**Kick-off: alto saxophone in E flat**

Players of 1920s dance music want a new alto in the pattern of that time. The originals are worn out, and modern altos feel and sound different to them. We plan to build 600 a year.

**Playing**
- Written range from low B flat to high F, sounding 139 to 831 Hz.
- Every note within 25 cents of equal temperament at A = 440 Hz, before the player corrects it.
- The usual saxophone fingering of the period. One thumb action must bring in the upper register, whatever note is played.
- No more than 3 N on the keys under the three main fingers of each hand, and 7 N on the little-finger keys.
- With the holes shut, no pad may be blown open by 0.025 bar in the tube.
- The player sets the angle of the mouthpiece by hand, without tools.

**Carrying and keeping**
- At most 2.5 kg, without mouthpiece or stand.
- It must pack into a case 650 mm long inside. It may come apart by hand for this.
- It hangs from a neck strap with a hook of 4 mm wire. Allow for a jerk of 60 N, upward or to the side.
- It meets moist breath and sweaty hands every day.
- A repairer must be able to take off any key and renew any pad with hand tools.
- It is sold with a floor stand.

**It must fit**
- Mouthpieces with a shank bore of 15.7 to 16.2 mm and about 8 cm³ of air inside.
- A music lyre with a 4.5 mm square stem, for marching.

Processes, materials and suppliers are open.

## Design

## How long the tube must be

A cone sounds its lowest note at about c/2L, with L taken from the apex. For 139 Hz in warm air, L = 345,000 / (2 × 139) = 1,240 mm. I taper the body at 1:16.8, from 52 to 25 mm outside over 453 mm, and make the neck's entry bore 11.9 mm. The missing tip is then 11.9 × 16.8 = 200 mm long and holds π/3 × 5.95² × 200 = 7.4 cm³, close to the mouthpiece's 8 cm³. About 1,040 mm of tube remains. After fitting the bow, bell and holes to the scale, the air path is 1,053 mm.

## Getting it into a 650 mm case

A straight tube is far too long. Folding it once, with a bow of 46 mm centre-line radius, brings the height to about 680 mm with the neck on. That still fails, so the neck comes off. What remains runs from the bow guard, 86 mm below the body joint, to the octave pin, 482 mm above it: 568 mm.

The removable neck also gives the adjustable angle. Its 24.47 mm tenon turns in a 24.5 mm receiver, and a thumb screw pinches the slit lug. The slit stops 8 mm down, so about 8 mm of unbroken close fit below it seals the joint.

## Making a thin cone without a leaking seam

The tube is 0.8 mm brass C260. The bow, bell and neck curve as they taper, so they are pressed as half shells. I press the body in halves too, which keeps one method for all four tubes. A rolled body would have one seam instead of two; I accept the extra one.

Butt welding the halves loses. This brass melts above 915 °C and its zinc boils at 907 °C, so the seam would be porous. Silver solder runs cooler but needs a lap of about three walls, or 2.4 mm. Both edges are therefore feathered over 2.5 mm and lap within the wall, which leaves the bore smooth. At an assumed 150 MPa in shear the lap carries 2.47 × 150 = 370 N/mm; the annealed wall beside it carries about 0.8 × 300 = 240 N/mm.

The flare is round about one axis, so it is spun. A 3 mm wire soldered round its edge makes the 118 mm rim.

## Twenty-two holes and two vents

Drawing the chimneys out of the wall would need a tool for each size, and would strain the seams that the low E flat and high E holes cut. I cut them from tube instead, notch the foot, solder them on and level the rims. Bores run from 10.4 to 30.4 mm.

Each pad is bought, 4 mm thick, and bedded in shellac so that the rim sinks 0.45 mm into it all round. Pads overlap their rims by at least 1.0 mm. Seven cup sizes, spun from sheet, serve all 24 pads.

## Few fingers, many pads

Keys must shut other keys. In the lower stack, F, E and D each lift a back bar that shuts the auxiliary pad above them. If only the pad's arm carried this 4 mm square bar, D would press it 113 mm out. It would bend 113³ / (3 × 110,000 × 21.3) = 0.2 mm per newton, or 0.5 mm at the pad, which is more than the pad's seat. A second arm on the same rod therefore carries the far end. The upper stack has a 3 mm bar built the same way.

Keys that share a row turn on one 3 mm stainless rod, in nickel silver tubes of 4.5 mm with 0.04 mm clearance. No tube is longer than 59.4 mm, so they can be reamed. Single long keys would need a reamed bore of up to 241 mm; they get solid shafts between two pivot screws.

The low B shaft carries torque over 192 mm. A 7 N press at 45 mm twists a 4.5 mm shaft enough to lose 2.7 mm at the pad, out of 9 mm of lift. At 5.5 mm the loss is 1.2 mm, so the two bell keys use that size.

## One thumb for two octave vents

Two thumb levers would be simpler, but the player would have to change over between G and A. Instead one lever releases both vents and the G key chooses. With G up, its arm holds the body vent shut and a pin pushes the neck vent open. With G down, the body vent springs open and pushes the pin back. The neck key ends in a 40 mm ring round the neck, so the pin finds it at any neck angle.

## Springs: sealing against finger force

A sprung-shut pad on a 26.4 mm bore must resist 0.0025 × 547 = 1.4 N. More spring seals better but tires the finger. Needles of 1.0 to 1.8 mm blued wire let me set each key separately; rockers use leaf springs.

F and D also work against the auxiliary and B flat springs, and their pearls sit only 21 and 17 mm from the hinge. With 1.2 mm needles, like E's, they would take an estimated 3.1 and 3.8 N. Such a needle is bent 2.3 mm over 27 mm when the pad is shut, and pushes 5.7 mm from the hinge: 3 × 206,000 × 0.102 × 2.3 / 27³ × 5.7 = 42 N·mm. F and D therefore get 1.0 mm needles, which pull (1.0 / 1.2)⁴ = 0.48 times as hard at the same bend and save 22 N·mm. That leaves 3.1 − 22 / 21 = 2.1 N for F and 3.8 − 22 / 17 = 2.5 N for D. E lifts the same bar and keeps its 1.2 mm needle, but its pearl sits 24 mm from the hinge, so it takes about 3.1 × 21 / 24 = 2.7 N. With D open, its needle still gives about 8 N·mm, against at most 5 from the key's own weight.

## Processes at 600 a year

Most key arms are flat, so they are laser cut from plate; forging would need dies for dozens of outlines. Posts, tenon, receiver and bands are turned from free-cutting C360. Two investment-cast touchpieces serve eight keys. Guards and brace are bent rod. Tube and keys are silver plated, 12 µm, after soldering; close fits are masked or cut to allow for it. Pads, pearls, leaf screws and the folding stand are bought.

## Order of assembly

1. Silver-solder the shells, dress the seams, and add the flare.
2. Cut the holes; solder on chimneys, posts and fittings; level the rims and face the posts in line.
3. Join body, bow and bell with the bands, face the one row of posts that runs on to the bow, then tin-solder the guards and brace.
4. Build each key in a jig. Plate body and keys separately.
5. Glue in pads, pearls and corks, and drive in the needles.
6. Mount the keys from the innermost outward. The A and B flat keys go in together, as do low C sharp and low B, because in each pair one reaches over the other.
7. Glue the guard felts, fit the neck, and check each pad with a lamp.

## Check against the brief

- **Range and tuning: to be tested.** I estimate every note within 21 cents; the open C sharps are worst.
- **Fingering: met.** The six main keys run down the scale from B to D, the little fingers carry on to low B flat, and the side and palm keys lie in their usual places.
- **Single thumb action: to be tested.** The raised G key must hold the body vent shut against its spring, with an estimated 29 N·mm against 19.
- **Main fingers, 3 N: to be tested.** I estimate 2.7 N for E, 2.1 N for F, and 2.5 N for D pressed alone. Whether the 1.0 mm needles of F and D lift the pads briskly has to be tried. The small B flat pearl is very light, at about 0.4 N. The left hand has still to be worked out, A first: it moves its own 1.2 mm needle and the C and B flat springs.
- **Little fingers, 7 N: to be tested.** G sharp is heaviest, at an estimated 6.0 N.
- **0.025 bar: to be tested.** Low E flat should lift first, at about 0.031 bar.
- **Mouthpiece angle by hand: met.** With the thumb screw loosened, the tenon has 0.03 mm of play to turn in.
- **Mass, 2.5 kg: to be tested.** The estimate is 2.3 kg.
- **Case, 650 mm: met,** at 568 mm with the neck off.
- **Strap, 60 N: to be tested.** The 4 mm hook passes through the 9 mm eye. The ring sees about 43 MPa in a side pull; the soldered joints need a pull test.
- **Breath and sweat: to be tested.** The blued springs are the likeliest to rust.
- **Repair: to be tested.** Every rod and pivot is slotted, but driver room is tight beside five pivot screws.
- **Stand: met.** The bell hangs in its fork and the bow leans on two rests.
- **Mouthpiece bore: to be tested.** The cork is 1.3 mm thick and 16.2 to 16.6 mm across, so a 16.2 mm bore meets it from the tip on. At 1.2 mm thick, such a bore would seal only when more than half way on. A 15.7 mm bore squeezes the cork by up to (16.6 − 15.7) / 2 = 0.45 mm; whether it still goes on by hand has to be tried.
- **Lyre: met.** The 4.5 mm stem goes into a 5 mm square socket. The octave ring lies above the socket. It reaches 21.3 mm from the tube's axis and swings 2.4 mm, so a stem must stay 23.7 mm out. The socket has a floor 12 mm thick, and a straight stem passes the ring at 25.2 mm. On a 1.5 mm floor it would pass at 14.7 mm, run into the ring and need a crank.

One more weak spot: the flare's cut edge lies in the solder against the rim wire, 0.7 mm below its crown, and needs careful dressing.

design.py (build123d, millimetres) builds the pieces and their assembly, and ends with product, the parts list, where each made piece names the folder of its shop programs. Its other words: bodies: what moves as one, the first standing still; joins: how the copies of a body hold; joints: a tree, each at 0 in the pose drawn; stops: copies that meet at the end of a range; followers: pushed along until they touch; springs: their two ends; order: each copy with the way it comes from, and how far; show: about six seconds of the product at work; yearly: how many are made in a year; spec: the ratings, loads, sizes and flows of such a product. Part 1 of 2:

FILE: design.py
"""Alto saxophone in E flat, 1920s pattern, without its mouthpiece."""
from collections import defaultdict, namedtuple
from functools import partial
from math import asin, atan, cos, degrees, hypot, pi, radians, sin, sqrt, tan

from build123d import *


# The tube. A leg is (length, degrees of bend); there is an outside radius at each end of a leg.
Horn = namedtuple("Horn", "legs radii")
WALL, BELL_OFFSET = 0.8, 92
SCARF = 2.5  # at each seam both edges are feathered over this width, and lap within the wall
BODY = Horn([(453, 0)], [26, 12.5])
BOW = Horn([(8, 0), (pi * BELL_OFFSET / 2, 180), (8, 0)], [26, 26.3, 31.7, 32])
BELL = Horn([(52, 0), (98, 47), (52, 0)], [32, 35, 37.5, 40])  # its reach forward tunes low B flat
CORK_LENGTH, CORK_THICK = 38, 1.3  # mouthpiece face: the cork rises from 16.2 to 16.6 mm, for shank bores of 15.7 to 16.2 mm
NECK = Horn([(16, 0), (70, 63), (60, 0), (CORK_LENGTH, 0)], [12, 11.8, 9.3, 6.95, 6.75])
BELL_TURN, BELL_TWIST, NECK_TURN, BODY_SEAM = 20, -12, 31, -45
FLARE_LENGTH, RIM_D, RIM_WIRE = 34, 118, 3
BAND_WIDTH, BAND_GAP = 15, 0.2
RECEIVER_FOOT, RECEIVER_TOP, RECEIVER_PROUD, SLIT_TURN, SLIT, SLIT_DEEP = 447, 470, 1.5, 11, 1, 8
LUG_WIDE, LUG_HIGH, LUG_REACH, CLAMP_AT = 13, 6.5, 19, 16  # the neck clamp
TENON_D, TENON_PLAY, COLLAR_D, LEDGE = 24.5, 0.03, 27, 2  # neck face: 24.5 mm tenon
CHIMNEY_HIGH, VENT_HIGH, VENT_BORE, VENT_SEAT = 3.5, 5, 2.2, 3.5

# Keywork
GAP = 0.05  # filled by solder or glue
END_PLAY = 0.02  # at each end of a key: the posts are faced to it once they stand on the tube
PRESS = 0.01  # of needles and roller pins in their reamed holes
ROD_D, ROD_PLAY, ROD_THREAD, PIVOT_D, PIVOT_LENGTH = 3, 0.04, 2.5, 2, 3
TUBE_D, EYE_D, ARM_THICK, LEVER_THICK, ARM_DEEP, ROOT_DEEPER = 4.5, 7, 2.5, 3.5, 3.2, 2.8  # arms are cut from plate and not forged round
BELL_SHAFT, BELL_ARM_THICK, BELL_ARM_DEEP = 5.5, 3, 4.6  # the long keys to the bell
BALL_D, BALL_FACE, FACE_DEEP, FOOT_THICK, SHANK_D, WAIST_D = 6, 2.3, 2.6, 1, 5.6, 3.8  # posts
FOOT_D, TALL_FOOT_D, HOLLOWS = 7.5, 9, (10, 16, 21, 27, 38)  # a foot takes the next larger radius than its tube
THREAD_LONG, RELIEF, SPLAY, PLATE_SHEET = 4.4, 1.2, 18, 0.8
LOW, MID, HIGH = 11, 16.5, 20  # hinge above the wall
CUP_SHEET, CUP_TOP, CUP_BEVEL, CUP_CORNER = 0.6, 5.2, 0.5, 1.8
PAD_THICK, PAD_PROUD, SHELLAC = 4, 0.7, 0.15  # pad face: a flat disc, 4 mm thick to its edge
PAD_SEAT = 0.45  # a shut pad is floated on its shellac until the rim sinks so far into it all round
BUFFER_D, BUFFER_THICK = 4, 1  # corks are chosen and sanded to regulate each lift and link
FELT_D, FELT_THICK = 8, 5
FINE_D, NEEDLE_D, HEAVY_D, STRONG_D = 1, 1.2, 1.6, 1.8  # needle springs
NEEDLE_DROP, NEEDLE_ROOT, NEEDLE_ASIDE, WEDGE_AT, WEDGE_FLAT = 5.3, 5, 2.3, 1.8, 1
LEAF_HEEL, LEAF_ROOT, LEAF_BEND, LEAF_RISE, LEAF_SCREW = 2.5, 4, 3, 7.5, 1.6
RIM_HIGH, PEARL_SEAT = 3, 1  # pearl holders
TOUCH_LONG, TOUCH_WIDE, TOUCH_THICK, ROLLER_D, ROLLER_LONG, ROLLER_PIN = 22, 15, 3, 4.5, 14, 1.5  # little-finger plates
LIFTER_PIN, RING_D, RING_WIRE = 2.5, 40, 2.5  # octave linkage
GUARD_WIRE, BRACE_WIRE, SHOE_D, SHOE_HIGH = 3.2, 4.5, 9, 2
REST_FOOT, HOOK_WIDE = 12, 10  # for the thumbs
STAND_LEGS = [(-110, 0, 17), (195, 0, 17), (95, -290, 11)]  # x and y of the foot, and the section

POSE = Pos(0, 0, 170) * Rot(0, 12, 0) * Rot(12, 0, 0)
AT_BOW = POSE * Pos(0, 0, -BAND_GAP) * Rot(0, 0, BELL_TURN) * Rot(180, 0, 0)
AT_STAND = POSE * Rot(0, 0, BELL_TURN + 180) * Pos(0, BELL_OFFSET, 0)
AT_BELL = AT_STAND * Rot(0, 0, BELL_TWIST)
AT_NECK = POSE * Pos(0, 0, RECEIVER_TOP) * Rot(0, 0, NECK_TURN)
BOTTOM = (Align.CENTER, Align.CENTER, Align.MIN)


def length(horn):
    return sum(long for long, _ in horn.legs)


def station(horn, s):
    """The frame on the centre line at s, with the radius, its slope and the curvature there."""
    frame = Location()
    for i, (long, bend) in enumerate(horn.legs):
        here = s <= long or i == len(horn.legs) - 1
        run, curve, slope = s if here else long, radians(bend) / long, (horn.radii[i + 1] - horn.radii[i]) / long
        frame *= Pos(0, 1 / curve, 0) * Rot(-bend * run / long, 0, 0) * Pos(0, -1 / curve, 0) if bend else Pos(0, 0, run)
        if here:
            return frame, horn.radii[i] + slope * run, slope, curve
        s -= long


def on_wall(horn, turn, s):
    """A frame on the wall: x round the tube, y along it, z outward. Turn 0 is the outside of the bend."""
    frame, r, slope, curve = station(horn, s)
    lean = degrees(atan(slope / (1 + curve * r * cos(radians(turn)))))
    return frame * Rot(0, 0, turn) * Pos(0, -r, 0) * Rot(90 + lean, 0, 0)


def on_body(turn, s, high=0):
    """The same on the body. Turn 0 is the line of the stacks, 90 the player's left."""
    return POSE * on_wall(BODY, turn, 0) * Pos(0, s, high)


def point(frame, x=0, y=0, z=0):
    return (frame * Pos(x, y, z)).position


def way(frame, x=0, y=0, z=1):
    return point(frame, x, y, z) - frame.position


def rounded(points, radius, least=0, share=0.45):
    """A line through the points, with its corners rounded as far as the legs allow."""
    points = [Vector(p) for p in points]
    edges, start = [], points[0]
    for a, b, c in zip(points, points[1:], points[2:]):
        u, v = (a - b).normalized(), (c - b).normalized()
        ratio = tan(radians(u.get_angle(v)) / 2)
        cut = min(radius / ratio, share * (a - b).length, share * (c - b).length)
        if cut * ratio < least or ratio > 60:
            edges.append(Edge.make_line(start, start := b))
        else:
            edges += [Edge.make_line(start, b + u * cut), Edge.make_tangent_arc(b + u * cut, -u, start := b + v * cut)]
    return Wire([*edges, Edge.make_line(start, points[-1])])


def scarf_line(r, side):
    """A feathered edge in section, from the outside to the bore. Side -1 laps over side 1, with a gap for the silver solder."""
    middle, back = r - WALL / 2, GAP / 2 * hypot(SCARF, WALL) / WALL
    spots = [Vector(0, middle + k * WALL / 2).rotate(Axis.Z, -degrees((back + k * side * SCARF / 2) / middle)) for k in (1, 0, -1)]
    return Edge.make_three_point_arc(*spots)


def half_wall(r, side):
    scarf = scarf_line(r, side)
    with BuildSketch() as section:
        with BuildLine():
            add(scarf)
            mirror(about=Plane.XZ)
            for end in (scarf @ 0, scarf @ 1):
                ThreePointArc(end, (end.length, 0), (end.X, -end.Y))
        make_face()
    return section.face()


def half_disc(r, side):
    with BuildSketch() as section:
        Circle(r)
        split(bisect_by=Plane.YZ)
    return section.face()


def half_horn(horn, side, outer=0, past=0, section=half_disc):
    """One side of the seam, out to an offset of the outside wall."""
    legs, start = [], 0
    for i, (long, bend) in enumerate(horn.legs):
        a, b, steps = start - past * (i == 0), start + long + past * (i == len(horn.legs) - 1), bend // 12 + 1
        sections = []
        for k in range(steps + 1):
            frame, r, *_ = station(horn, a + (b - a) * k / steps)
            sections.append(frame * Rot(0, 0, 90 - 90 * side) * section(r + outer, side).outer_wire())
        legs.append(Solid.make_loft(sections))
        start += long
    return legs[0].fuse(*legs[1:]) if legs[1:] else legs[0]


def turned(profile):
    """A piece turned about z from its (radius, z) outline."""
    with BuildPart() as part:
        with BuildSketch(Plane.XZ):
            Polygon(*profile, align=None)
        revolve(axis=Axis.Z)
    return part.part


def hollow_for(horn, s):
    return min(r for r in HOLLOWS if r >= station(horn, s)[1])


def sag(wide, hollow):
    """How far the edges of a hollow foot reach under its middle."""
    return hollow and hollow - sqrt(hollow**2 - wide**2 / 4) + GAP


def hollowed(blank, hollow, turn=0):
    """A fitting whose foot is shaped to a tube that runs along y, or turned from it."""
    with BuildPart() as fitting:
        add(blank)
        if hollow:
            with Locations(Pos(0, 0, -hollow) * Rot(0, 0, turn) * Rot(90, 0, -90)):
                Cylinder(hollow, 100, mode=Mode.SUBTRACT)
    return fitting.part


# ---- The tube and its fittings


def make_shell(horn, side, holes):
    # Half of the body, bow, bell or neck: pressed with two seams, and not rolled and burnished on a mandrel
    with BuildPart() as shell:
        add(half_horn(horn, side, section=half_wall))
        if horn is BELL:
            tip, heel = (Vector(r - GAP, z) for r, z in THROAT_SCARF)
            past = tip + (tip - heel) / 2
            add(station(BELL, length(BELL))[0] * turned([past, heel, (past.X, heel.Y)]), mode=Mode.SUBTRACT)
        for frame, bore in holes:
            with Locations(frame):
                Cylinder(bore / 2, bore + 4, mode=Mode.SUBTRACT)
    return shell.part


def make_chimney(horn, sides, frame, d, high):
    # A tone hole's rim, soldered on and then levelled, and not pulled from the wall
    with BuildPart() as chimney:
        with BuildSketch(Plane.XY.offset(high)):
            Circle(d / 2)
            Circle(d / 2 - WALL, mode=Mode.SUBTRACT)
        extrude(amount=-high - d / 2.5)
        add([frame.inverse() * half_horn(horn, side, GAP, past=2) for side in sides], mode=Mode.SUBTRACT)
    return chimney.solids().sort_by(Axis.Z)[-1]


def flare_line(inset=0):
    """Points (radius, z) of the flare from the throat to the rim, so far inside its outer face."""
    throat, rim = BELL.radii[-1], RIM_D / 2 - RIM_WIRE
    curve = Bezier((throat, 0), (throat + 2.5, FLARE_LENGTH * 0.65), (rim - 11, FLARE_LENGTH - 3), (rim, FLARE_LENGTH))
    return [tuple(curve @ (k / 30) + Vector(0, 0, inset).cross(curve % (k / 30)))[:2] for k in range(31)]


# Tip and heel (radius, z) of the taper with which the flare laps over the end of the bell
THROAT_SCARF = (station(BELL, length(BELL) - SCARF)[1], -SCARF), flare_line(WALL)[0]


def make_flare():
    outside, inside = flare_line(), flare_line(WALL)
    with BuildPart() as flare:
        with BuildSketch(Plane.XZ):
            with BuildLine():
                Spline(*outside)
                Spline(*inside)
                Polyline(outside[0], *THROAT_SCARF)
                Line(outside[-1], inside[-1])
            make_face()
        revolve(axis=Axis.Z)
    return flare.part


def band_outline(r):
    edge, bead = BAND_WIDTH / 2, [(1.6, 0), (1.6, 1), (1.1, 1.5), (1.1, 3.5), (1.4, 3.8), (1.4, 4.4), (1.1, 4.7)]
    return [(r + proud, edge - z) for proud, z in bead] + [(r + proud, z - edge) for proud, z in bead[::-1]]


def make_band(r):
    """A beaded ring over a joint; its bore widens toward +z."""
    return turned([(r + GAP, -BAND_WIDTH / 2), (r + GAP, 0), (r + 0.4, BAND_WIDTH / 2), *band_outline(r)])


def receiver_outline(top):
    """Socket, bore, the collar out to radius top, and the tapered wall with its two lines."""
    socket, shoulder, collar = station(BODY, RECEIVER_FOOT)[1] + GAP, length(BODY), RECEIVER_TOP - LUG_HIGH
    wall = lambda z, less=0: (station(BODY, z)[1] + RECEIVER_PROUD - less, z)
    lines = [p for z in (RECEIVER_FOOT + 4, RECEIVER_FOOT + 1.5) for p in (wall(z + 0.5), wall(z, 0.25), wall(z - 0.5))]
    inside = [(socket, RECEIVER_FOOT), (socket, shoulder), (TENON_D / 2, shoulder), (TENON_D / 2, RECEIVER_TOP)]
    outside = [(top, RECEIVER_TOP), (top, collar), (COLLAR_D / 2, collar), wall(collar - 1), *lines, wall(RECEIVER_FOOT)]
    return inside + list(dict.fromkeys(outside))


def collar_plan():
    with BuildSketch() as plan:
        Circle(COLLAR_D / 2)
        RectangleRounded(LUG_WIDE, LUG_REACH, 1, align=(Align.CENTER, Align.MAX))
        fillet(plan.vertices().filter_by_position(Axis.Y, -COLLAR_D / 2, -1), 2)
    return plan.face()


CLAMP = Pos(0, -CLAMP_AT, RECEIVER_TOP - LUG_HIGH / 2) * Rot(0, 90, 0)


def make_receiver():
    """The neck's socket: a screw through its slit lug pinches the tenon."""
    with BuildPart() as receiver:
        with BuildSketch(Plane.XY.offset(RECEIVER_TOP)):
            add(collar_plan())
            Circle(TENON_D / 2, mode=Mode.SUBTRACT)
        extrude(amount=-LUG_HIGH)
        add(turned(receiver_outline(COLLAR_D / 2)))
        with Locations((0, -CLAMP_AT, RECEIVER_TOP)):
            Box(SLIT, CLAMP_AT, 2 * SLIT_DEEP, mode=Mode.SUBTRACT)
        with Locations(CLAMP):
            Cylinder(1.5, 2 * LUG_WIDE, mode=Mode.SUBTRACT)
            Cylinder(1.6, LUG_WIDE, align=BOTTOM, mode=Mode.SUBTRACT)
    return receiver.part


def make_tenon():
    """The neck stands in its collar, on the ledge at z = 0."""
    r, socket, bore, long = (TENON_D - TENON_PLAY) / 2, NECK.radii[0] + GAP, NECK.radii[0] - WALL, RECEIVER_TOP + LEDGE - length(BODY) - 0.2
    collar = [(COLLAR_D / 2, -LEDGE), (COLLAR_D / 2, 0), (COLLAR_D / 2 - 0.8, 1), (COLLAR_D / 2 - 0.8, 4)]
    return turned([(bore, -long), (r - 0.3, -long), (r, 0.5 - long), (r, -LEDGE), *collar, (socket, 4), (socket, 0), (bore, 0)])


def cork_radii():
    return [station(NECK, length(NECK) - back)[1] + GAP for back in (CORK_LENGTH, 0)]


def make_neck_cork():
    root, tip = cork_radii()
    return turned([(root, 0), (root + CORK_THICK, 0), (tip + CORK_THICK, CORK_LENGTH), (tip, CORK_LENGTH)])


def make_vent():
    return turned([(VENT_BORE / 2, -2), (VENT_SEAT / 2 - GAP, -2), (VENT_SEAT / 2 - GAP, 0), (3, 0), (3, 1), (2, VENT_HIGH), (VENT_BORE / 2, VENT_HIGH)])


def make_sleeve(d, bore, long):
    """A hinge tube or roller; a pin, cork or felt if it has no bore."""
    with BuildPart() as sleeve:
        Cylinder(d / 2, long, align=BOTTOM)
        if bore:
            Cylinder(bore / 2, long, align=BOTTOM, mode=Mode.SUBTRACT)
    return sleeve.part


def make_thumb_screw(head_d, head_long, shank):
    """M3; the shoulder is at z = 0."""
    with BuildPart() as screw:
        with Locations((0, 0, 6.5)):
            Cylinder(head_d / 2, head_long, align=BOTTOM)
        fillet(screw.edges().filter_by(GeomType.CIRCLE), 0.4 * min(head_d, head_long))
        add(turned([(0, -shank), (1.1, -shank), (1.5, 0.4 - shank), (1.5, -RELIEF), (1.15, -RELIEF), (1.15, 0), (2.5, 0), (2.5, 4), (1.8, 5.5), (1.8, 8), (0, 8)]))
    return screw.part


LYRE_SIDE, LYRE_HIGH, LYRE_LONG, LYRE_WALL, LYRE_SCREW_AT = 8, 21.5, 15, 1.5, -4
LYRE_FLOOR = 12  # carries a straight stem past the outside of the octave ring
LYRE_SOCKET = 5  # lyre face: a 4.5 mm square stem


def make_lyre_holder():
    with BuildPart() as holder:
        Box(LYRE_SIDE, LYRE_LONG, LYRE_HIGH, align=BOTTOM)
        fillet(holder.edges().filter_by(Axis.Y), LYRE_WALL)
        with Locations((0, 0, LYRE_FLOOR)):
            Box(LYRE_SOCKET, LYRE_LONG, LYRE_SOCKET, align=BOTTOM, mode=Mode.SUBTRACT)
        with Locations((0, LYRE_SCREW_AT, LYRE_HIGH)):
            Hole(1.5, LYRE_HIGH - LYRE_FLOOR - LYRE_WALL)
    return holder.part


def rest_blank(hollow):
    foot, under = REST_FOOT / 2, -sag(REST_FOOT, hollow)
    return turned([(0, under), (foot, under), (foot, 0.5), (4, 3), (4, 9), (8, 11), (8, 13), (7, 14), (0, 14)])


def make_thumb_rest(hollow):
    # A button for the left thumb
    return hollowed(rest_blank(hollow), hollow)


def hook_blank(hollow):
    foot = ARM_DEEP / 2 - sag(HOOK_WIDE, hollow)
    return make_arm([[(-12, foot), (10, foot), (20, 8), (19, 19), (8, 24)]], thick=HOOK_WIDE)


def make_thumb_hook(hollow):
    # For the right thumb; it stands on y = 0 along x
    with BuildPart() as hook:
        add(hook_blank(hollow))
        with Locations(Pos(0, -hollow, HOOK_WIDE / 2) * Rot(0, 90, 0)):
            Cylinder(hollow, 100, mode=Mode.SUBTRACT)
    return hook.part


def make_strap_ring():
    # Strap face: a 9 mm eye for the hook
    with BuildPart() as ring:
        with BuildSketch():
            with Locations((0, 1.5)):
                Rectangle(20, 3)
            with Locations((0, 8.5)):
                Circle(7.5)
                Circle(4.5, mode=Mode.SUBTRACT)
        extrude(amount=3)
    return ring.part


def shoe_blank(hollow):
    under = -sag(SHOE_D, hollow)
    return turned([(0, under), (SHOE_D / 2, under), (SHOE_D / 2, 0.8), (2.2, SHOE_HIGH), (0, SHOE_HIGH)])


def make_shoe(hollow):
    """The foot of a guard; left flat, the holder of a felt."""
    return hollowed(shoe_blank(hollow), hollow)


def make_wire(d, path):
    with BuildPart() as wire:
        with BuildSketch(Plane(path @ 0, z_dir=path % 0)):
            Circle(d / 2)
        sweep(path=path)
    return wire.part


# ---- Posts, pivots and springs


def foot_size(high):
    return TALL_FOOT_D if high > LOW + 2 else FOOT_D


def post_blank(high, hollow):
    """Foot, shank and ball."""
    foot, under, waist = foot_size(high) / 2, sag(foot_size(high), hollow), high - sqrt(BALL_D**2 - WAIST_D**2) / 2
    with BuildPart() as blank:
        with BuildSketch(Plane.XZ):
            with BuildLine():
                shank = Polyline((0, high + BALL_D / 2), (0, -under), (foot, -under), (foot, FOOT_THICK), (SHANK_D / 2, FOOT_THICK + 0.8), (WAIST_D / 2, waist))
                ThreePointArc(shank @ 1, (BALL_D / 2, high), shank @ 0)
            make_face()
        revolve(axis=Axis.Z)
    return blank.part


def make_post(high, bore, needle, splay, hollow):
    """The hinge passes along y, between two thrust faces. An upright post has a hole for a needle spring; a splayed one carries a rocker."""
    with BuildPart() as post:
        add(hollowed(post_blank(high, hollow), hollow, 90 if splay else 0))
        with Locations(Pos(0, 0, high) * Rot(splay, 0, 0)):
            Cylinder(bore / 2, 2 * BALL_D, rotation=(90, 0, 0), mode=Mode.SUBTRACT)
            with Locations((0, BALL_FACE + 1, -FACE_DEEP), (0, -BALL_FACE - 1, -FACE_DEEP)):
                Box(BALL_D, 2, BALL_D, align=BOTTOM, mode=Mode.SUBTRACT)
        if needle:
            with Locations(Pos(0, 0, high - NEEDLE_DROP) * Rot(90, 0, 0)):
                Cylinder((needle - PRESS) / 2, 2 * BALL_D, mode=Mode.SUBTRACT)
    return post.part


def lozenge(wide, long):
    return [(0, long / 2), (wide / 2, 3.5), (wide / 2, -3.5), (0, -long / 2), (-wide / 2, -3.5), (-wide / 2, 3.5)]


def make_plate(bend, wide, long):
    """A lozenge that is bent to the tube, under the neck key's posts, the strap ring or the brace."""
    with BuildPart() as plate:
        with BuildSketch(Plane.XZ):
            with BuildLine():
                arc = CenterArc((0, -bend), bend, 90 - SPLAY, 2 * SPLAY)
                PolarLine(arc @ 0, 12, -SPLAY)
                PolarLine(arc @ 1, 12, 180 + SPLAY)
                offset(amount=PLATE_SHEET, side=Side.RIGHT)
            make_face()
        extrude(amount=long, both=True)
        with BuildSketch():
            Polygon(*lozenge(wide, long), align=None)
        extrude(amount=10, both=True, mode=Mode.INTERSECT)
    return plate.part


SLOT_WIDE, SLOT_DEEP = 1, 0.8  # as wide as the smallest cutter


def slotted(outline):
    """A screw from its outline, head first, with a driver's slot."""
    with BuildPart() as screw:
        add(turned([(0, outline[0][1]), *outline, (0, outline[-1][1])]))
        with Locations((0, 0, outline[0][1])):
            Box(SLOT_WIDE, 10, 2 * SLOT_DEEP, mode=Mode.SUBTRACT)
    return screw.part


def threaded_end(long):
    """From a shoulder at z = 0: the relief, the thread and its chamfer."""
    return [(0.95, 0), (0.95, -RELIEF), (ROD_THREAD / 2, -RELIEF), (ROD_THREAD / 2, 0.3 - long), (0.98, -long)]


def make_rod(long):
    return slotted([((ROD_D - ROD_PLAY) / 2, long), ((ROD_D - ROD_PLAY) / 2, 0), *threaded_end(THREAD_LONG)])


def make_pivot_screw():
    long, r = THREAD_LONG, (PIVOT_D - ROD_PLAY) / 2
    return slotted([(1.9, 1.6), (1.9, 0), *threaded_end(long), (r, 0.3 - long - PIVOT_LENGTH), (r - 0.3, -long - PIVOT_LENGTH)])


def make_shaft(d, long):
    with BuildPart() as shaft:
        Cylinder(d / 2, long, align=BOTTOM)
        with Locations((0, 0, 0), (0, 0, long)):
            Cylinder(PIVOT_D / 2, 2 * (PIVOT_LENGTH + 1.5), mode=Mode.SUBTRACT)
    return shaft.part


def needle_path(reach, tail=0):
    """From the post at the origin; it presses toward +x."""
    return rounded([(0, 0, -WEDGE_AT - tail), (0, 0, NEEDLE_ROOT), (NEEDLE_ASIDE, 0, reach + 1.6)], 20)


def wedge_long(d):
    return 1.2 * d + WEDGE_FLAT


def make_needle(d, reach, bent_further):
    """Stock wire; its tail is hammered flat, and wedges in the back of the post so that it can't turn."""
    with BuildPart() as needle:
        with BuildSketch(Plane.XY.offset(-WEDGE_AT)):
            Circle(d / 2)
        with BuildSketch(Plane.XY.offset(WEDGE_FLAT - WEDGE_AT - wedge_long(d))) as flat:
            Rectangle(0.4 * d, 1.96 * d)
        loft()
        extrude(flat.sketch, -WEDGE_FLAT)
        add(make_wire(d, needle_path(reach)))
    return needle.part

CATCH_WIDE = 2.4


def make_catch(bore):
    """A lug with a cradle for the needle on either flank."""
    with BuildPart() as catch:
        with BuildSketch():
            Circle((bore + ARM_THICK) / 2)
            with Locations((0, NEEDLE_DROP / 2 + 1)):
                SlotCenterToCenter(NEEDLE_DROP - 1, CATCH_WIDE + 1.4, rotation=90)
            with Locations((CATCH_WIDE / 2 + 1.2, NEEDLE_DROP), (-CATCH_WIDE / 2 - 1.2, NEEDLE_DROP)):
                Circle(1.2, mode=Mode.SUBTRACT)
            Circle(bore / 2 + GAP, mode=Mode.SUBTRACT)
        extrude(amount=ARM_THICK)
    return catch.part


def leaf_reach(leg):
    return LEAF_ROOT + sqrt(leg**2 - LEAF_RISE**2)


def make_leaf(thick, wide, leg, bent_further):
    """Screwed at the origin to the underside of a rocker."""
    with BuildPart() as leaf:
        with BuildSketch(Plane.XZ):
            with BuildLine():
                add(rounded([(-LEAF_HEEL, -thick), (LEAF_ROOT, -thick), (leaf_reach(leg), -LEAF_RISE - thick)], LEAF_BEND))
                offset(amount=thick, side=Side.LEFT, kind=Kind.INTERSECTION)
            make_face()
        extrude(amount=wide / 2, both=True)
        Cylinder(LEAF_SCREW / 2 + 0.1, 2, mode=Mode.SUBTRACT)
    return leaf.part

def make_leaf_screw():
    # A bought pan head screw
    with BuildPart() as screw:
        Cylinder(LEAF_SCREW, 1.3, align=BOTTOM)
        with Locations((0, 0, -3)):
            Cylinder(LEAF_SCREW / 2, 3, align=BOTTOM)
    return screw.part


# ---- The parts of a key


def taper(start, end, root, tip):
    long = (end - start).length
    corners = [(0, -root / 2), (long, -tip / 2), (long, tip / 2), (0, root / 2)]
    return Plane(start, x_dir=end - start) * Face(Wire.make_polygon(corners))


def make_arm(paths, eyes=(), tip=None, screw=None, thick=ARM_THICK, deep=ARM_DEEP):
    """A flat arm along its centre lines, deepest at the hinge, with eyes (centre, bore), a point that lies on a cup, and a leaf spring's screw hole."""
    with BuildPart() as arm:
        with BuildSketch():
            for path in paths:
                line = rounded(path, 8, deep * 0.6)
                add(Face(line.offset_2d(deep / 2)))
                straight = line.edges().sort_by_distance(path[0])[0].length
                if path[0] == (0, 0) and straight > deep + ROOT_DEEPER:
                    add(taper(Vector(), Vector(path[1]).normalized() * straight, deep + ROOT_DEEPER, deep - 0.1))
            if tip:
                add(taper(Vector(paths[0][-1]), Vector(tip), deep, 1.2))
            for centre, bore in eyes:
                with Locations(centre):
                    Circle((bore + thick) / 2)
                    Circle(bore / 2 + GAP, mode=Mode.SUBTRACT)
        extrude(amount=thick)
        if screw:
            with Locations(screw):
                Cylinder(LEAF_SCREW / 2, 2 * ARM_DEEP + 1, mode=Mode.SUBTRACT)
    return arm.part


def cup_line(d, inset=0):
    """Crown, bevel and skirt; z = 0 is the face of the pad."""
    r, top = d / 2 - inset, CUP_TOP - inset
    return [(0, top), (0.3 * d, top), (r, top - CUP_BEVEL), (r, PAD_PROUD)], CUP_CORNER - inset


def domed(d, inset, bottom):
    points, corner = cup_line(d, inset)
    with BuildPart() as dome:
        with BuildSketch(Plane.XZ) as half:
            Polygon(*points[:3], (points[3][0], bottom), (0, bottom), align=None)
            fillet(half.vertices().sort_by_distance(points[2])[0], corner)
        revolve(axis=Axis.Z)
    return dome.part


def make_cup(d):
    with BuildPart() as cup:
        add(domed(d, 0, PAD_PROUD))
        add(domed(d, CUP_SHEET, 0), mode=Mode.SUBTRACT)
    return cup.part


def make_pad(d):
    with BuildPart() as pad:
        Cylinder(d / 2 - CUP_SHEET - SHELLAC, PAD_THICK, align=BOTTOM)
        fillet(pad.edges().sort_by(Axis.Z)[-1], CUP_CORNER - CUP_SHEET)
    return pad.part


def make_pearl_rim(d, stem=0):
    under = [(0, -stem), (2, -stem), (2, -2.5)] if stem else [(0, 0), (d / 2 - 1, 0)]
    return turned([*under, (d / 2, 1), (d / 2, RIM_HIGH), (d / 2 - 0.8, RIM_HIGH), (d / 2 - 0.8, PEARL_SEAT), (0, PEARL_SEAT)])


def make_pearl(d):
    with BuildPart() as pearl:
        Cylinder(d / 2 - 0.8 - GAP, RIM_HIGH - PEARL_SEAT + 0.5, align=BOTTOM)
        fillet(pearl.edges().sort_by(Axis.Z)[-1], 0.5)
    return pearl.part


def make_spatula(long, wide):
    """A pear-shaped touchpiece along y, crowned on top."""
    with BuildPart() as blank:
        with BuildSketch():
            with BuildLine():
                side = Spline((0, -long / 2), (wide / 2, -long / 6), (wide / 3, long / 4), (0, long / 2), tangents=[(1, 0), (-1, 0)], tangent_scalars=[0.9, 0.6])
                Line(side @ 1, side @ 0)
            make_face()
        revolve(axis=Axis.Y)
    with BuildPart() as spatula:
        add(scale(blank.part, (1, 1, 6 / wide), about=(0, 0, 0)))
        split(bisect_by=Plane.XY)
    return spatula.part


ROLLER_AT = (ROLLER_D / 2, 0, TOUCH_THICK / 2)


def make_roller_touch():
    """A little-finger plate; the roller lies in the notch along x = 0."""
    with BuildPart() as touch:
        with BuildSketch() as plate:
            Rectangle(TOUCH_WIDE, TOUCH_LONG, align=(Align.MIN, Align.CENTER))
            fillet(plate.vertices().group_by(Axis.X)[-1], 8)
            fillet(plate.vertices().group_by(Axis.X)[0], 0.8)
            Rectangle(2 * ROLLER_D + 0.8, ROLLER_LONG + 0.3, mode=Mode.SUBTRACT)
        extrude(amount=TOUCH_THICK)
        with Locations(Pos(ROLLER_AT) * Rot(90, 0, 0)):
            Cylinder((ROLLER_PIN - PRESS) / 2, 2 * TOUCH_LONG, mode=Mode.SUBTRACT)
    return touch.part


def make_bar(side, long):
    with BuildPart() as bar:
        Box(side, long, side, align=(Align.CENTER, Align.MIN, Align.MIN))
    return bar.part


def make_guide(hollow):
    """A fork that keeps a long rocker in line."""
    with BuildPart() as guide:
        with BuildSketch() as fork:
            with Locations((0, 12.5)):
                Rectangle(LEVER_THICK + 5, 14, align=(Align.CENTER, Align.MAX))
            with Locations((0, -hollow)):
                Circle(hollow, mode=Mode.SUBTRACT)
            with Locations((0, 3)):
                Rectangle(LEVER_THICK + 0.8, 12.5, align=(Align.CENTER, Align.MIN), mode=Mode.SUBTRACT)
            fillet(fork.vertices().group_by(Axis.Y)[-1], 1)
        extrude(amount=3)
    return guide.part


def make_stand():
    hub, floor = Vector(-5, 72, -6), AT_STAND.inverse()
    with BuildPart() as stand:
        with Locations((hub.X - 6, hub.Y, 91)):
            Box(29, 24, 34)
        with Locations(Pos(hub) * Rot(-120, 0, 0)):
            Cylinder(28, 24)
        fillet(stand.edges(), 7)
        with Locations(Pos(hub) * Rot(-120, 0, 0) * Pos(0, 0, 12)):
            with PolarLocations(17, 2):
                Box(9, 12, 16, mode=Mode.SUBTRACT)
            Cylinder(11, 8)
        with Locations(Pos(hub.X - 6, hub.Y + 12, 85) * Rot(90, 0, 0)):
            Cylinder(4, 3, mode=Mode.SUBTRACT)
        with Locations((hub.X - 5, hub.Y, 42)):
            Box(20, 16, 84)
        for x, y, d in STAND_LEGS:
            foot = point(floor, x, y, 0)
            with BuildSketch(Plane(hub, z_dir=foot - hub)):
                RectangleRounded(d, d, 3)
            extrude(amount=(foot - hub).length + d)
        for side in (1, -1):
            throat = lambda turn: floor * AT_BELL * on_wall(BELL, turn * side, length(BELL) - 3)
            fork = [point(throat(150), 0, 0, 9), *[point(throat(90), x * side, 0, 4 + GAP) for x in (21, -16)]]
            add(make_wire(8, rounded([(hub.X - 6 + 7 * side, hub.Y, 100), *fork], 25)))
            rest = floor * AT_BOW * on_wall(BOW, -36 * side, length(BOW) - 15)
            add(make_wire(6, rounded([hub, point(rest, 0, 0, 20), point(rest, 0, 0, 6)], 15)))
            with Locations(rest * Pos(0, 0, GAP)):
                Cylinder(7, 12, align=BOTTOM)
        split(bisect_by=Plane(floor))
    return stand.part


# ---- The layout: every piece, its copies, what holds them and the order in which they go on

SILVER = {"material": "brass C260", "finish": "silver"}
TURNED = {"material": "brass C360", "finish": "silver"}
STIFF = {"material": "nickel silver", "finish": "silver"}
STEEL = {"material": "stainless steel 303", "finish": "stainless steel"}
SPRING = {"material": "spring steel", "finish": "blackened steel", "flexible": True}
PIECES, LISTED, PLACES = {}, {}, defaultdict(list)
BODIES, JOINS, JOINTS, STOPS, SPRINGS, FOLLOWERS = {"frame": []}, [], [], [], [], []
# "solder" is silver solder, by torch, in the seams of the tube and within a key, guard or fitting, which is built on the bench,
# and tin solder where that goes on the tube;
# "glue" is shellac under pads and cement elsewhere


def put(name, make, listed, place, steps, host=None, join="solder", come=None, travel=25):
    """Adds a copy of a piece, joins it to its host, and lists the step that brings it."""
    PIECES[name] = make
    LISTED[name] = listed if "bought" in listed else {"folder": name.lower().replace(" ", "_"), **listed}
    PLACES[name].append(place)
    copy = f"{name}-{len(PLACES[name])}"
    if host:
        JOINS.append([copy, host, join])
    steps.append({"put": [copy], "from": come or way(place), "travel": travel})
    return copy


def threaded(listed, male, d, start, end):
    return {**listed, "threads": [{"male": male, "d": d, "pitch": {2.5: 0.45, 3: 0.5}[d], "from": start, "to": end}]}


def post_listing(high, bore, splay=0):
    ends = [point(Pos(0, 0, high) * Rot(90 + splay, 0, 0), 0, 0, z) for z in (-BALL_FACE, BALL_FACE)]
    return threaded(TURNED, False, bore, *ends) if bore == ROD_THREAD else TURNED


SCREW = threaded(STEEL, True, ROD_THREAD, (0, 0, -RELIEF), (0, 0, -THREAD_LONG))


def copies_in(steps):
    return [copy for step in steps for copy in step.get("put", [])]


class Tube:
    """Two shells that are silver-soldered on their scarfs, dressed flush and then pierced, and what is soldered to them."""

    def __init__(self, name, horn, place, sides, seam=0):
        self.horn, self.place, self.seam = horn, place * Rot(0, 0, seam), seam
        self.steps, self.shells, self.holes = [], {}, {1: [], -1: []}
        for side, word in zip((1, -1), sides):
            make, come = partial(make_shell, horn, side, self.holes[side]), way(self.place, side, 0, 0)
            self.shells[side] = put(f"{name} {word}", make, SILVER, self.place, self.steps, self.shells.get(1), come=come, travel=60)

    def side(self, turn):
        return 1 if sin(radians(turn - self.seam)) >= 0 else -1

    def at(self, turn, s):
        return on_body(turn, s) if self.horn is BODY else self.place * on_wall(self.horn, turn, s)

    def fit(self, name, make, listed, turn, place, come=None):
        return put(name, make, listed, place, self.steps, self.shells[self.side(turn)], come=come)

    def plate(self, name, turn, s, wide, long, steps, host=None):
        """A lozenge on the wall, silver-soldered under its host before it goes on."""
        place, bend = self.at(turn, s) * Pos(0, 0, GAP), round(station(self.horn, s)[1], 1)
        copy = put(name, partial(make_plate, bend, wide, long), SILVER, place, steps, host, come=-way(place) if host else None, travel=5)
        JOINS.append([copy, self.shells[self.side(turn)], "solder"])
        return copy

    def pierce(self, frame, turn, s, bore):
        """Cuts the shells that the hole reaches, and gives their sides."""
        r = station(self.horn, s)[1]
        spread = degrees(asin(bore / 2 / r) + SCARF / 2 / r)
        sides = sorted({self.side(turn - spread), self.side(turn + spread)})
        for side in sides:
            self.holes[side].append((self.place.inverse() * frame, bore))
        return sides

    def hole(self, note, key, turn, s, d, high=CHIMNEY_HIGH, square=True):
        """A tone hole: gives its chimney and the frame on the face of its shut pad."""
        frame = key.square(self.at(turn, s)) if square else self.at(turn, s)
        sides = self.pierce(frame, turn, s, d - 2 * WALL)
        make = partial(make_chimney, self.horn, sides, self.place.inverse() * frame, d, high)
        chimney = self.fit(f"{note} chimney", make, SILVER, turn, frame)
        JOINS.extend([chimney, self.shells[side], "solder"] for side in sides if side != self.side(turn))
        return chimney, frame * Pos(0, 0, high - PAD_SEAT)

    def vent(self, key, turn, s):
        frame = key.square(self.at(turn, s))
        self.pierce(frame, turn, s, VENT_SEAT)
        return self.fit("Octave vent", make_vent, TURNED, turn, frame * Pos(0, 0, GAP)), frame * Pos(0, 0, GAP + VENT_HIGH - PAD_SEAT)


def built_aside(name, steps, come, travel=40):
    return [{"group": name, "steps": steps}, {"put": [f"@{name}"], "from": come, "travel": travel}]


body = Tube("Body", BODY, POSE, ("front", "back"), BODY_SEAM)
bow = Tube("Bow", BOW, AT_BOW, ("left", "right"))
bell = Tube("Bell", BELL, AT_BELL, ("right", "left"))
neck = Tube("Neck", NECK, AT_NECK * Pos(0, 0, LEDGE), ("left", "right"))
joining, guards, needles, mounting = [], [], [], []

UP = way(POSE)
AT_FLARE = AT_BELL * station(BELL, length(BELL))[0]
flare = put("Bell flare", make_flare, SILVER, AT_FLARE, bell.steps, bell.shells[1], travel=60)
JOINS.append([flare, bell.shells[-1], "solder"])
hoop = lambda d, wire: partial(make_wire, wire, Wire([Edge.make_circle(d / 2, end_angle=359.5)]))
# The wire is soldered to the edge of the flare and not rolled into it
put("Rim wire", hoop(RIM_D - RIM_WIRE + 2 * GAP, RIM_WIRE), SILVER, AT_FLARE * Pos(0, 0, FLARE_LENGTH) * Rot(0, 0, -90), bell.steps, flare)

AT_RECEIVER = POSE * Rot(0, 0, SLIT_TURN)
listed = threaded(TURNED, False, 3, *[point(CLAMP, 0, 0, -z / 2) for z in (SLIT, LUG_WIDE)])
receiver = put("Receiver", make_receiver, listed, AT_RECEIVER, body.steps, body.shells[1])
JOINS.append([receiver, body.shells[-1], "solder"])
lyre = on_body(-30, RECEIVER_TOP - 15.5, RECEIVER_PROUD)  # beside the driver's way to the G key's upper pivot screw
listed = threaded(SILVER, False, 3, (0, LYRE_SCREW_AT, LYRE_FLOOR + LYRE_SOCKET), (0, LYRE_SCREW_AT, LYRE_HIGH))
lyre_holder = put("Lyre holder", make_lyre_holder, listed, lyre, body.steps, receiver)
BACK, REST_AT, STRAP_AT, HOOK_AT = 180, 336, 245, 62
body.fit("Thumb rest", partial(make_thumb_rest, hollow_for(BODY, REST_AT)), TURNED, BACK, on_body(BACK, REST_AT))
place = on_body(BACK, HOOK_AT) * Rot(90, 90, 0) * Pos(0, 0, -HOOK_WIDE / 2)
body.fit("Thumb hook", partial(make_thumb_hook, hollow_for(BODY, HOOK_AT)), SILVER, BACK, place, way(on_body(BACK, 0)))
steps, place = [], on_body(BACK, STRAP_AT, PLATE_SHEET + GAP) * Rot(90, 90, 0) * Pos(0, 0, -1.5)
strap_ring = put("Strap ring", make_strap_ring, SILVER, place, steps)
body.plate("Strap plate", BACK, STRAP_AT, 17, 40, steps, strap_ring)
body.steps += built_aside("strap ring", steps, way(on_body(BACK, 0)))

tenon = put("Tenon", make_tenon, TURNED, neck.place, neck.steps, neck.shells[1], come=-UP)
JOINS.append([tenon, neck.shells[-1], "solder"])
JOINTS.append({
    "name": "Neck", "type": "turn-slide", "on": "frame", "moves": "Neck", "at": AT_NECK.position, "axis": UP, "range": {"slide": [0, 20], "turn": [-180, 180]},
    "comes_out": True, "after": {"Neck screw": 180}, "holds_by": [tenon, receiver],
})
STOPS.append({"joint": "Neck.slide", "at": 0, "between": [tenon, receiver]})


def post(turn, s, high, bore, wire):
    """A post on the body, or on the receiver or the bow where the row runs on to them."""
    stand = RECEIVER_PROUD * (s > RECEIVER_FOOT)
    high -= stand
    tube, host = (bow, bow.shells[-1]) if s < 0 else (body, receiver if stand else body.shells[body.side(turn)])
    hollow = hollow_for(BODY, s)
    name = f"{'Tapped post' if bore == ROD_THREAD else 'Post'} {high:.0f} R{hollow}" + {FINE_D: " fine", HEAVY_D: " heavy", STRONG_D: " strong"}.get(wire, "")
    return put(name, partial(make_post, high, bore, wire, 0, hollow), post_listing(high, bore), on_body(turn, s, stand), tube.steps, host)


def beside(frame, start, end, side, deep=ARM_DEEP):
    """Two points of an arm's centre line that runs over (1) or under (-1) a frame, along its x."""
    return [point(frame, x, 0, side * (deep / 2 + GAP)) for x in (start, end)]


def hinge_tube(long):
    return f"Hinge tube {long * 10:.0f}", partial(make_sleeve, TUBE_D, ROD_D, long)


class Key:
    """A key as it rests. Its frame has z along the hinge; worked, it turns by swing."""

    def __init__(self, name, frame, swing, come, on="frame"):
        self.name, self.frame, self.swing, self.on, self.way_in = name, frame, swing, on, {"from": come, "travel": 60}
        self.axis, self.back = way(frame), frame * Rot(0, 0, -swing) * frame.inverse()
        self.first, self.eyes, self.soldered, self.glued = [], [], [], []
        self.d, self.thick, self.deep = TUBE_D, ARM_THICK, ARM_DEEP
        axis = self.axis if swing > 0 else -self.axis
        JOINTS.append({"name": name, "type": "hinge", "on": on, "moves": name, "at": frame.position, "axis": axis, "range": [0, abs(swing)]})

    def hinge(self, start, end, solid=False):
        self.end, long = end, round(end - start, 2)
        name, make = (f"Shaft {long:.0f}", partial(make_shaft, self.d, long)) if solid else hinge_tube(long)
        self.tube = put(name, make, STIFF, self.frame * Pos(0, 0, start), self.first)

    def square(self, frame):
        """The frame turned so that y lies along the hinge and x points away from it."""
        normal = (way(frame) - self.axis * way(frame).dot(self.axis)).normalized()
        along = self.axis.cross(normal)
        return Location(Plane(frame.position, along if along.dot(frame.position - self.frame.position) > 0 else -along, normal))

    def along(self, frame):
        return (frame.position - self.frame.position).dot(self.axis)

    def polar(self, s, angle, r):
        """A frame at r from the hinge that faces outward; angle 90 is toward the wall."""
        return self.square(self.frame * Pos(0, 0, s) * Rot(0, 0, angle) * Pos(r, 0, 0) * Rot(90 if angle < 90 else -90, 0, 0))

    def slide_on(self, name, make, s, turn=0, thick=ARM_THICK):
        place = self.frame * Pos(0, 0, s - thick / 2) * Rot(0, 0, turn)
        copy = put(name, make, SILVER, place, self.eyes, self.tube, travel=self.end - s + 5)
        self.eyes.sort(key=lambda step: -step["travel"])
        return copy

    def flat(self, path, s):
        """Points in the plane of an arm; a pair is (turn, height above the body)."""
        spots = [on_body(p[0], s, p[1]).position if isinstance(p, tuple) else p for p in path]
        return [tuple(point(self.frame.inverse(), *p))[:2] for p in spots]

    def arm(self, name, s, *paths, tip=None, eyes=(), thick=None):
        """An arm on the hinge tube; each path starts at the hinge."""
        paths, thick = [[(0, 0), *self.flat(path, s)] for path in paths], thick or self.thick
        make = partial(make_arm, paths, [((0, 0), self.d), *eyes], tip and self.flat([tip], s)[0], None, thick, self.deep)
        return self.slide_on(name, make, s, thick=thick)

    def rod(self, name, d, spots, come):
        """An arm of bent rod, soldered along the hinge tube."""
        path = rounded([point(self.frame.inverse(), *p) for p in spots], 2 * d)
        return put(name, partial(make_wire, d, path), STIFF, self.frame, self.soldered, self.tube, come=come)

    def buffer(self, frame, arm):
        """A cork that stands on the frame and is glued to the arm."""
        listed = {"material": "cork", "finish": "cork"}
        return put("Cork buffer", partial(make_sleeve, BUFFER_D, 0, BUFFER_THICK), listed, frame, self.glued, arm, "glue", way(frame, 0, 1, 0))

    def stop(self, moved, *between):
        STOPS.append({"joint": self.name, "at": abs(self.swing) * moved, "between": between})

    def seat(self, rim, d, stands_open):
        """Where the cup rests, with the line of an arm that lies on it and the arm's point."""
        cup = self.square(self.back * rim if stands_open else rim)
        return cup, beside(cup * Pos(0, 0, CUP_TOP), -d / 2 - 2, -d / 5, 1, self.deep), point(cup, 0.33 * d, 0, CUP_TOP + 0.6 + GAP)

    def cup(self, place, d, arm, chimney, stands_open):
        cup = put(f"Cup {d}", partial(make_cup, d), SILVER, place, self.soldered, arm, come=-way(place), travel=6)
        listed = {"bought": f"saxophone pad {d - 2 * (CUP_SHEET + SHELLAC):.1f} mm", "material": "leather", "finish": "#7a3d1c leather", "grams": round(d * d / 800, 1)}
        self.stop(stands_open, put(f"Pad {d}", partial(make_pad, d), listed, place, self.glued, cup, "glue", -way(place), 6), chimney)
        self.cup_copy, self.cup_top = cup, place * Pos(0, 0, CUP_TOP)
        return cup

    def pearl(self, place, host, d=16, stem=0):
        size = "Small pearl" if stem else "Pearl"
        rim = put(f"{size} rim", partial(make_pearl_rim, d, stem), TURNED, place, self.soldered, host)
        listed = {"bought": f"mother-of-pearl finger button {d - 1.7:.1f} mm", "material": "shell", "finish": "#e8e0d0 plastic", "grams": 1}
        put(size, partial(make_pearl, d), listed, place * Pos(0, 0, PEARL_SEAT), self.glued, rim, "glue")
        return rim

    def spatula(self, place, host, name="Side touch"):
        put(name, partial(make_spatula, *SPATULAS[name]), {"material": "brass CC754S", "finish": "silver"}, place, self.soldered, host)

    def roller_touch(self, place, host):
        plate = put("Roller touch", make_roller_touch, SILVER, place, self.soldered, host)
        axle, name = place * Pos(ROLLER_AT) * Rot(90, 0, 0), f"{self.name} roller"
        listed = {"material": "acetal (POM)", "finish": "black plastic"}
        roller, pin = partial(make_sleeve, ROLLER_D, ROLLER_PIN + 0.1, ROLLER_LONG), partial(make_sleeve, ROLLER_PIN, 0, TOUCH_LONG)
        BODIES[name] = [put("Roller", roller, listed, axle * Pos(0, 0, -ROLLER_LONG / 2), self.glued, come=way(place))]
        put("Roller pin", pin, STEEL, axle * Pos(0, 0, -TOUCH_LONG / 2), self.glued, plate, "press")
        JOINTS.append({"name": name, "type": "hinge", "on": self.name, "moves": name, "at": axle.position, "axis": way(axle)})
        return plate

    def mount(self):
        """The key is built on the bench, then laid between its posts."""
        steps = self.first + self.eyes + self.soldered + self.glued
        BODIES[self.name] = [copy for copy in copies_in(steps) if not copy.startswith("Roller-")]
        return [{"group": self.name, "steps": steps}, {"put": [f"@{self.name}"], **self.way_in}]


SPATULAS = {"Palm touch": (32, 11), "Side touch": (22, 11)}
NEEDLES = {  # wire, reach, degrees bent further
    "Needle spring": (NEEDLE_D, 29, 2.4), "Fine needle spring": (FINE_D, 29, 2.4), "Short needle spring": (FINE_D, 25, 1.8), "Light needle spring": (FINE_D, 35, 4.7),
    "Octave needle spring": (NEEDLE_D, 40, 5), "Heavy needle spring": (HEAVY_D, 37, 3.2), "Bell needle spring": (HEAVY_D, 45, 4.2),
    "Stiff needle spring": (HEAVY_D, 30, 2.9), "Strong needle spring": (STRONG_D, 45, 3.8),
}

class Row:
    """A row of posts up the body, with one rod through them all or a pivot screw in each."""

    def __init__(self, turn, high, *stations, rod=True, wires={}):
        self.turn, self.high, self.stations, self.rod = turn, high, stations, rod
        self.frame, self.screws = on_body(turn, 0, high) * Rot(-90, 0, 0), []
        first, last = stations[0], stations[-1]
        self.posts = {s: post(turn, s, high, ROD_D if rod and s != last else ROD_THREAD, wires.get(s, NEEDLE_D)) for s in stations}
        facing = lambda s, toward: self.frame * Pos(0, 0, s) * Rot(0 if toward > s else 180, 0, 0) * Pos(0, 0, BALL_FACE)
        if rod:
            long = abs(first - last)
            put(f"Rod {long}", partial(make_rod, long), SCREW, facing(last, first), self.screws, travel=long + 10)
        else:
            for s, other in ((first, last), (last, first)):
                put("Pivot screw", make_pivot_screw, SCREW, facing(s, 2 * s - other), self.screws, travel=10)

    def span(self, bottom, top):
        """The ends of a hinge between two posts, or between a post and the next key."""
        short = lambda s: BALL_FACE + END_PLAY if s in self.posts else END_PLAY
        return bottom + short(bottom), top - short(top)

    def key(self, name, swing, bottom=None, top=None, stout=False):
        key = Key(name, self.frame, swing, way(on_body(self.turn, 0)))
        if stout:
            key.d, key.thick, key.deep = BELL_SHAFT, BELL_ARM_THICK, BELL_ARM_DEEP
        key.hinge(*self.span(bottom or min(self.stations), top or max(self.stations)), not self.rod)
        key.row = self
        return key

def spring(key, s, name="Needle spring", returns=True):
    """A needle, driven through the post at s from behind, reaches a catch on the key; it returns the key, or else works it."""
    (d, reach, _), row = NEEDLES[name], key.row
    up, push = 1 if s < key.end else -1, (1 if returns else -1) * key.swing / abs(key.swing)
    place = Location(Plane(point(row.frame, 0, NEEDLE_DROP, s), way(row.frame, push, 0, 0), key.axis * up))
    come = -way(place, NEEDLE_ASIDE, 0, reach - NEEDLE_ROOT).normalized()  # along its slant, which passes beside the next post
    needle = put(name, partial(make_needle, *NEEDLES[name]), SPRING, place, needles, row.posts[s], "press", come, reach + 5)
    turn = atan(NEEDLE_ASIDE / NEEDLE_DROP) + asin((CATCH_WIDE + d) / 2 / hypot(NEEDLE_ASIDE, NEEDLE_DROP))
    key.slide_on("Spring catch" if key.d == TUBE_D else "Bell spring catch", partial(make_catch, key.d), s + up * reach, -push * degrees(turn))
    SPRINGS.append({"copy": needle, "from": ["frame", place.position], "to": [key.name, point(place, NEEDLE_ASIDE, 0, reach)]})


def foot(key, s, side, moved, reach=10, heel=False):
    """Where a corked foot on that side of the hinge meets the body, and its line, which steps round the needle; on a tall row it has a heel."""
    turn = key.row.turn + side * degrees(asin(reach / (station(BODY, s)[1] + key.row.high)))
    place = key.square((key.back if moved else Location()) * on_body(turn, s))
    sole, shell = place * Pos(0, 0, BUFFER_THICK), body.shells[body.side(turn)]
    if not heel:
        return place, [point(key.frame, 5.5 * side, 3, s), *beside(sole, -2, 0.8, 1)], shell
    return place, [point(key.frame, 5 * side, 2, s), point(key.frame, 6.5 * side, NEEDLE_DROP + 1, s), *beside(sole, 2, -2.5, 1)], shell


BAR_AT = (151, 11.5)  # a back bar's angle and radius about the hinge


def lifter(key, s, corked):
    """The seat of the back bar on a foot, and the line under it."""
    place = key.polar(s, *BAR_AT) * Pos(0, 0, -BUFFER_THICK * corked)
    return place, beside(place, -3, 0.8, -1)


def pad_key(key, hole, d, stands_open, via=(), pearl=None, bar=None, reach=10):
    """A cup on an arm, whose tail is the foot that limits the lift."""
    chimney, rim = hole
    cup, line, tip = key.seat(rim, d, stands_open)
    s, paths = key.along(cup), [[*via, *line]]
    if pearl:
        seat = cup * Pos(pearl[0], 0, CUP_TOP + ARM_DEEP + 2 * GAP) * Pos(0, pearl[1] * way(cup, 0, 1, 0).dot(key.axis), 0)
        paths = [[*via, *beside(cup * Pos(0, 0, CUP_TOP), min(-d / 2 - 2, pearl[0] - 8), max(pearl[0] + 4, -d / 5), 1)]]
        tip = tip if pearl[0] < 0 else None
    toe, toe_line, shell = foot(key, s, -1 if way(key.frame, 1, 0, 0).dot(cup.position - key.frame.position) > 0 else 1, not stands_open, reach, key.row.high > LOW)
    paths.append(toe_line)
    if bar:
        bar_seat, bar_line = lifter(key, s, bar == "lifts")
        paths += [bar_line, [(3 * toe_line[-1] + bar_line[1]) / 4]]
    key.cup_arm = arm = key.arm(f"{key.name} arm", s, *paths, tip=tip)
    key.cup(cup, d, arm, chimney, stands_open)
    key.stop(not stands_open, key.buffer(toe, arm), shell)
    if bar == "lifts":
        key.lifts = key.buffer(bar_seat, arm)
    if pearl:
        key.pearl(seat, arm)


def back_bar(key, name, side, bottom, top, past=0):
    """A square bar from the cup's arm to a second arm, whose sleeve turns on the same rod between bottom and top."""
    (start, end), middle = key.row.span(bottom, top), sum(key.row.span(bottom, top)) / 2
    place = key.polar(start - past, *BAR_AT)
    place = Location(Plane(place.position, key.axis.cross(way(place)), way(place)))
    bar = put(f"{name} back bar", partial(make_bar, side, round(key.along(key.cup_top) + 2 - start + past)), SILVER, place, key.soldered, key.cup_arm)
    make = partial(make_arm, [[(0, 0), *key.flat(lifter(key, middle, False)[1], middle)]], [((0, 0), TUBE_D)])
    arm = put("Back bar arm", make, SILVER, key.frame * Pos(0, 0, middle - ARM_THICK / 2), key.soldered, bar, come=-key.axis)
    put(*hinge_tube(round(end - start, 2)), STIFF, key.frame * Pos(0, 0, start), key.soldered, arm, come=-key.axis)
    return bar


def follows(key, toward, *between):
    FOLLOWERS.append({"joint": key.name, "between": between, "toward": toward})


def on_cup(key, x, up):
    """A frame on the crown of a key's cup: x away from its hinge, up along the body."""
    return key.cup_top * Pos(x, up * way(key.cup_top, 0, 1, 0).dot(key.axis), 0)


def corked(key, place, start=-4.5, end=1.5):
    """The frame for a cork that stands on place, and the line of the arm over it."""
    place = key.square(place)
    return place, beside(place * Pos(0, 0, BUFFER_THICK), start, end, 1)


def touch(key, place, start=-5, end=3):
    """The line of an arm under a touchpiece."""
    return beside(key.square(place), start, end, -1, key.deep)


# The chimneys are sized and placed for an even scale at A = 440 Hz, with a mouthpiece of 8 cm3
# Upper stack: B and A lift the back bar of the small C pad; the A pearl also presses the B flat cup.
STACK_TURN, STACK_SWING, BAR_SLEEVE = 2, 13.5, 6.3
upper = Row(-58, LOW, 378, 320, 252, wires={378: FINE_D})
c_key, b_key, a_key = (upper.key(name, STACK_SWING, *ends) for name, ends in (("C", (351, 378)), ("B", (320, 351)), ("A", (252, 320 - BAR_SLEEVE))))
pad_key(c_key, body.hole("C", c_key, STACK_TURN, 356, 12), 16, True, bar="carries")
pad_key(b_key, body.hole("B", b_key, STACK_TURN, 330, 22), 26, True, pearl=(4.5, -3), bar="lifts")
pad_key(a_key, body.hole("A", a_key, STACK_TURN, 262, 20), 26, True)
upper_bar = back_bar(c_key, "Upper", 3, 320 - BAR_SLEEVE, 320, 4)
seat, line = lifter(a_key, 311.5, True)
a_lifts = a_key.buffer(seat, a_key.arm("A lifter", 311.5, line))
spring(c_key, 378, "Short needle spring")
spring(b_key, 320)
spring(a_key, 252)
follows(c_key, -1, upper_bar, b_key.lifts, a_lifts)

# The B flat (bis) cup hangs on a bail, which runs down its shaft to end under the lower stack's bridge.
BAIL_D, BRIDGE_AT = 3, 168
bis_row = Row(-72, HIGH, 305, 156, rod=False, wires={156: FINE_D})
bis = bis_row.key("Bis", 8)
chimney, rim = body.hole("Bis", bis, STACK_TURN, 297, 18)
cup = bis.seat(rim, 26, True)[0]
bis.cup_top, bridge_end = cup * Pos(0, 0, CUP_TOP), on_body(STACK_TURN, BRIDGE_AT, CHIMNEY_HIGH - PAD_SEAT + CUP_TOP) * Pos(-2, 0, 0)
lap, clear = ((d + BAIL_D) / 2 + GAP for d in (TUBE_D, EYE_D + 1.7))
spots = [point(bis.cup_top, x, 0, BAIL_D / 2 + GAP) for x in (8, -13.5)]
spots += [point(bis.frame * Rot(0, 0, 14), r, 0, s) for r, s in ((lap, bis.along(cup)), (lap, 215), (clear, 200), (clear, BRIDGE_AT))]
spots += [on_body(-45, BRIDGE_AT, 16).position, *[point(bis.square(bis.back * bridge_end), x, 0, -BAIL_D / 2) for x in (-10, 3)]]
bail = bis.rod("Bis bail", BAIL_D, spots, way(bis.frame * Rot(0, 0, 14), 1, 0, 0))
bis.pearl(on_cup(bis, 1, 11) * Pos(0, 0, 3.9), bis.cup(cup, 26, bail, chimney, True), 10.7, 4)
toe, toe_line, shell = foot(bis, 195, -1, False)
bis.stop(False, bis.buffer(toe, bis.arm("Bis foot", 195, toe_line[1:])), shell)
spring(bis, 156, "Light needle spring")
seat = a_key.square(a_key.back * bis.back.inverse() * on_cup(bis, 3.5, 0) * Pos(0, 0, BAIL_D + GAP + BUFFER_THICK))
down = -way(seat, 0, 1, 0).dot(a_key.axis)
arm = a_key.arm("A finger arm", a_key.along(seat) - 5.5, touch(a_key, seat, -17, 3))
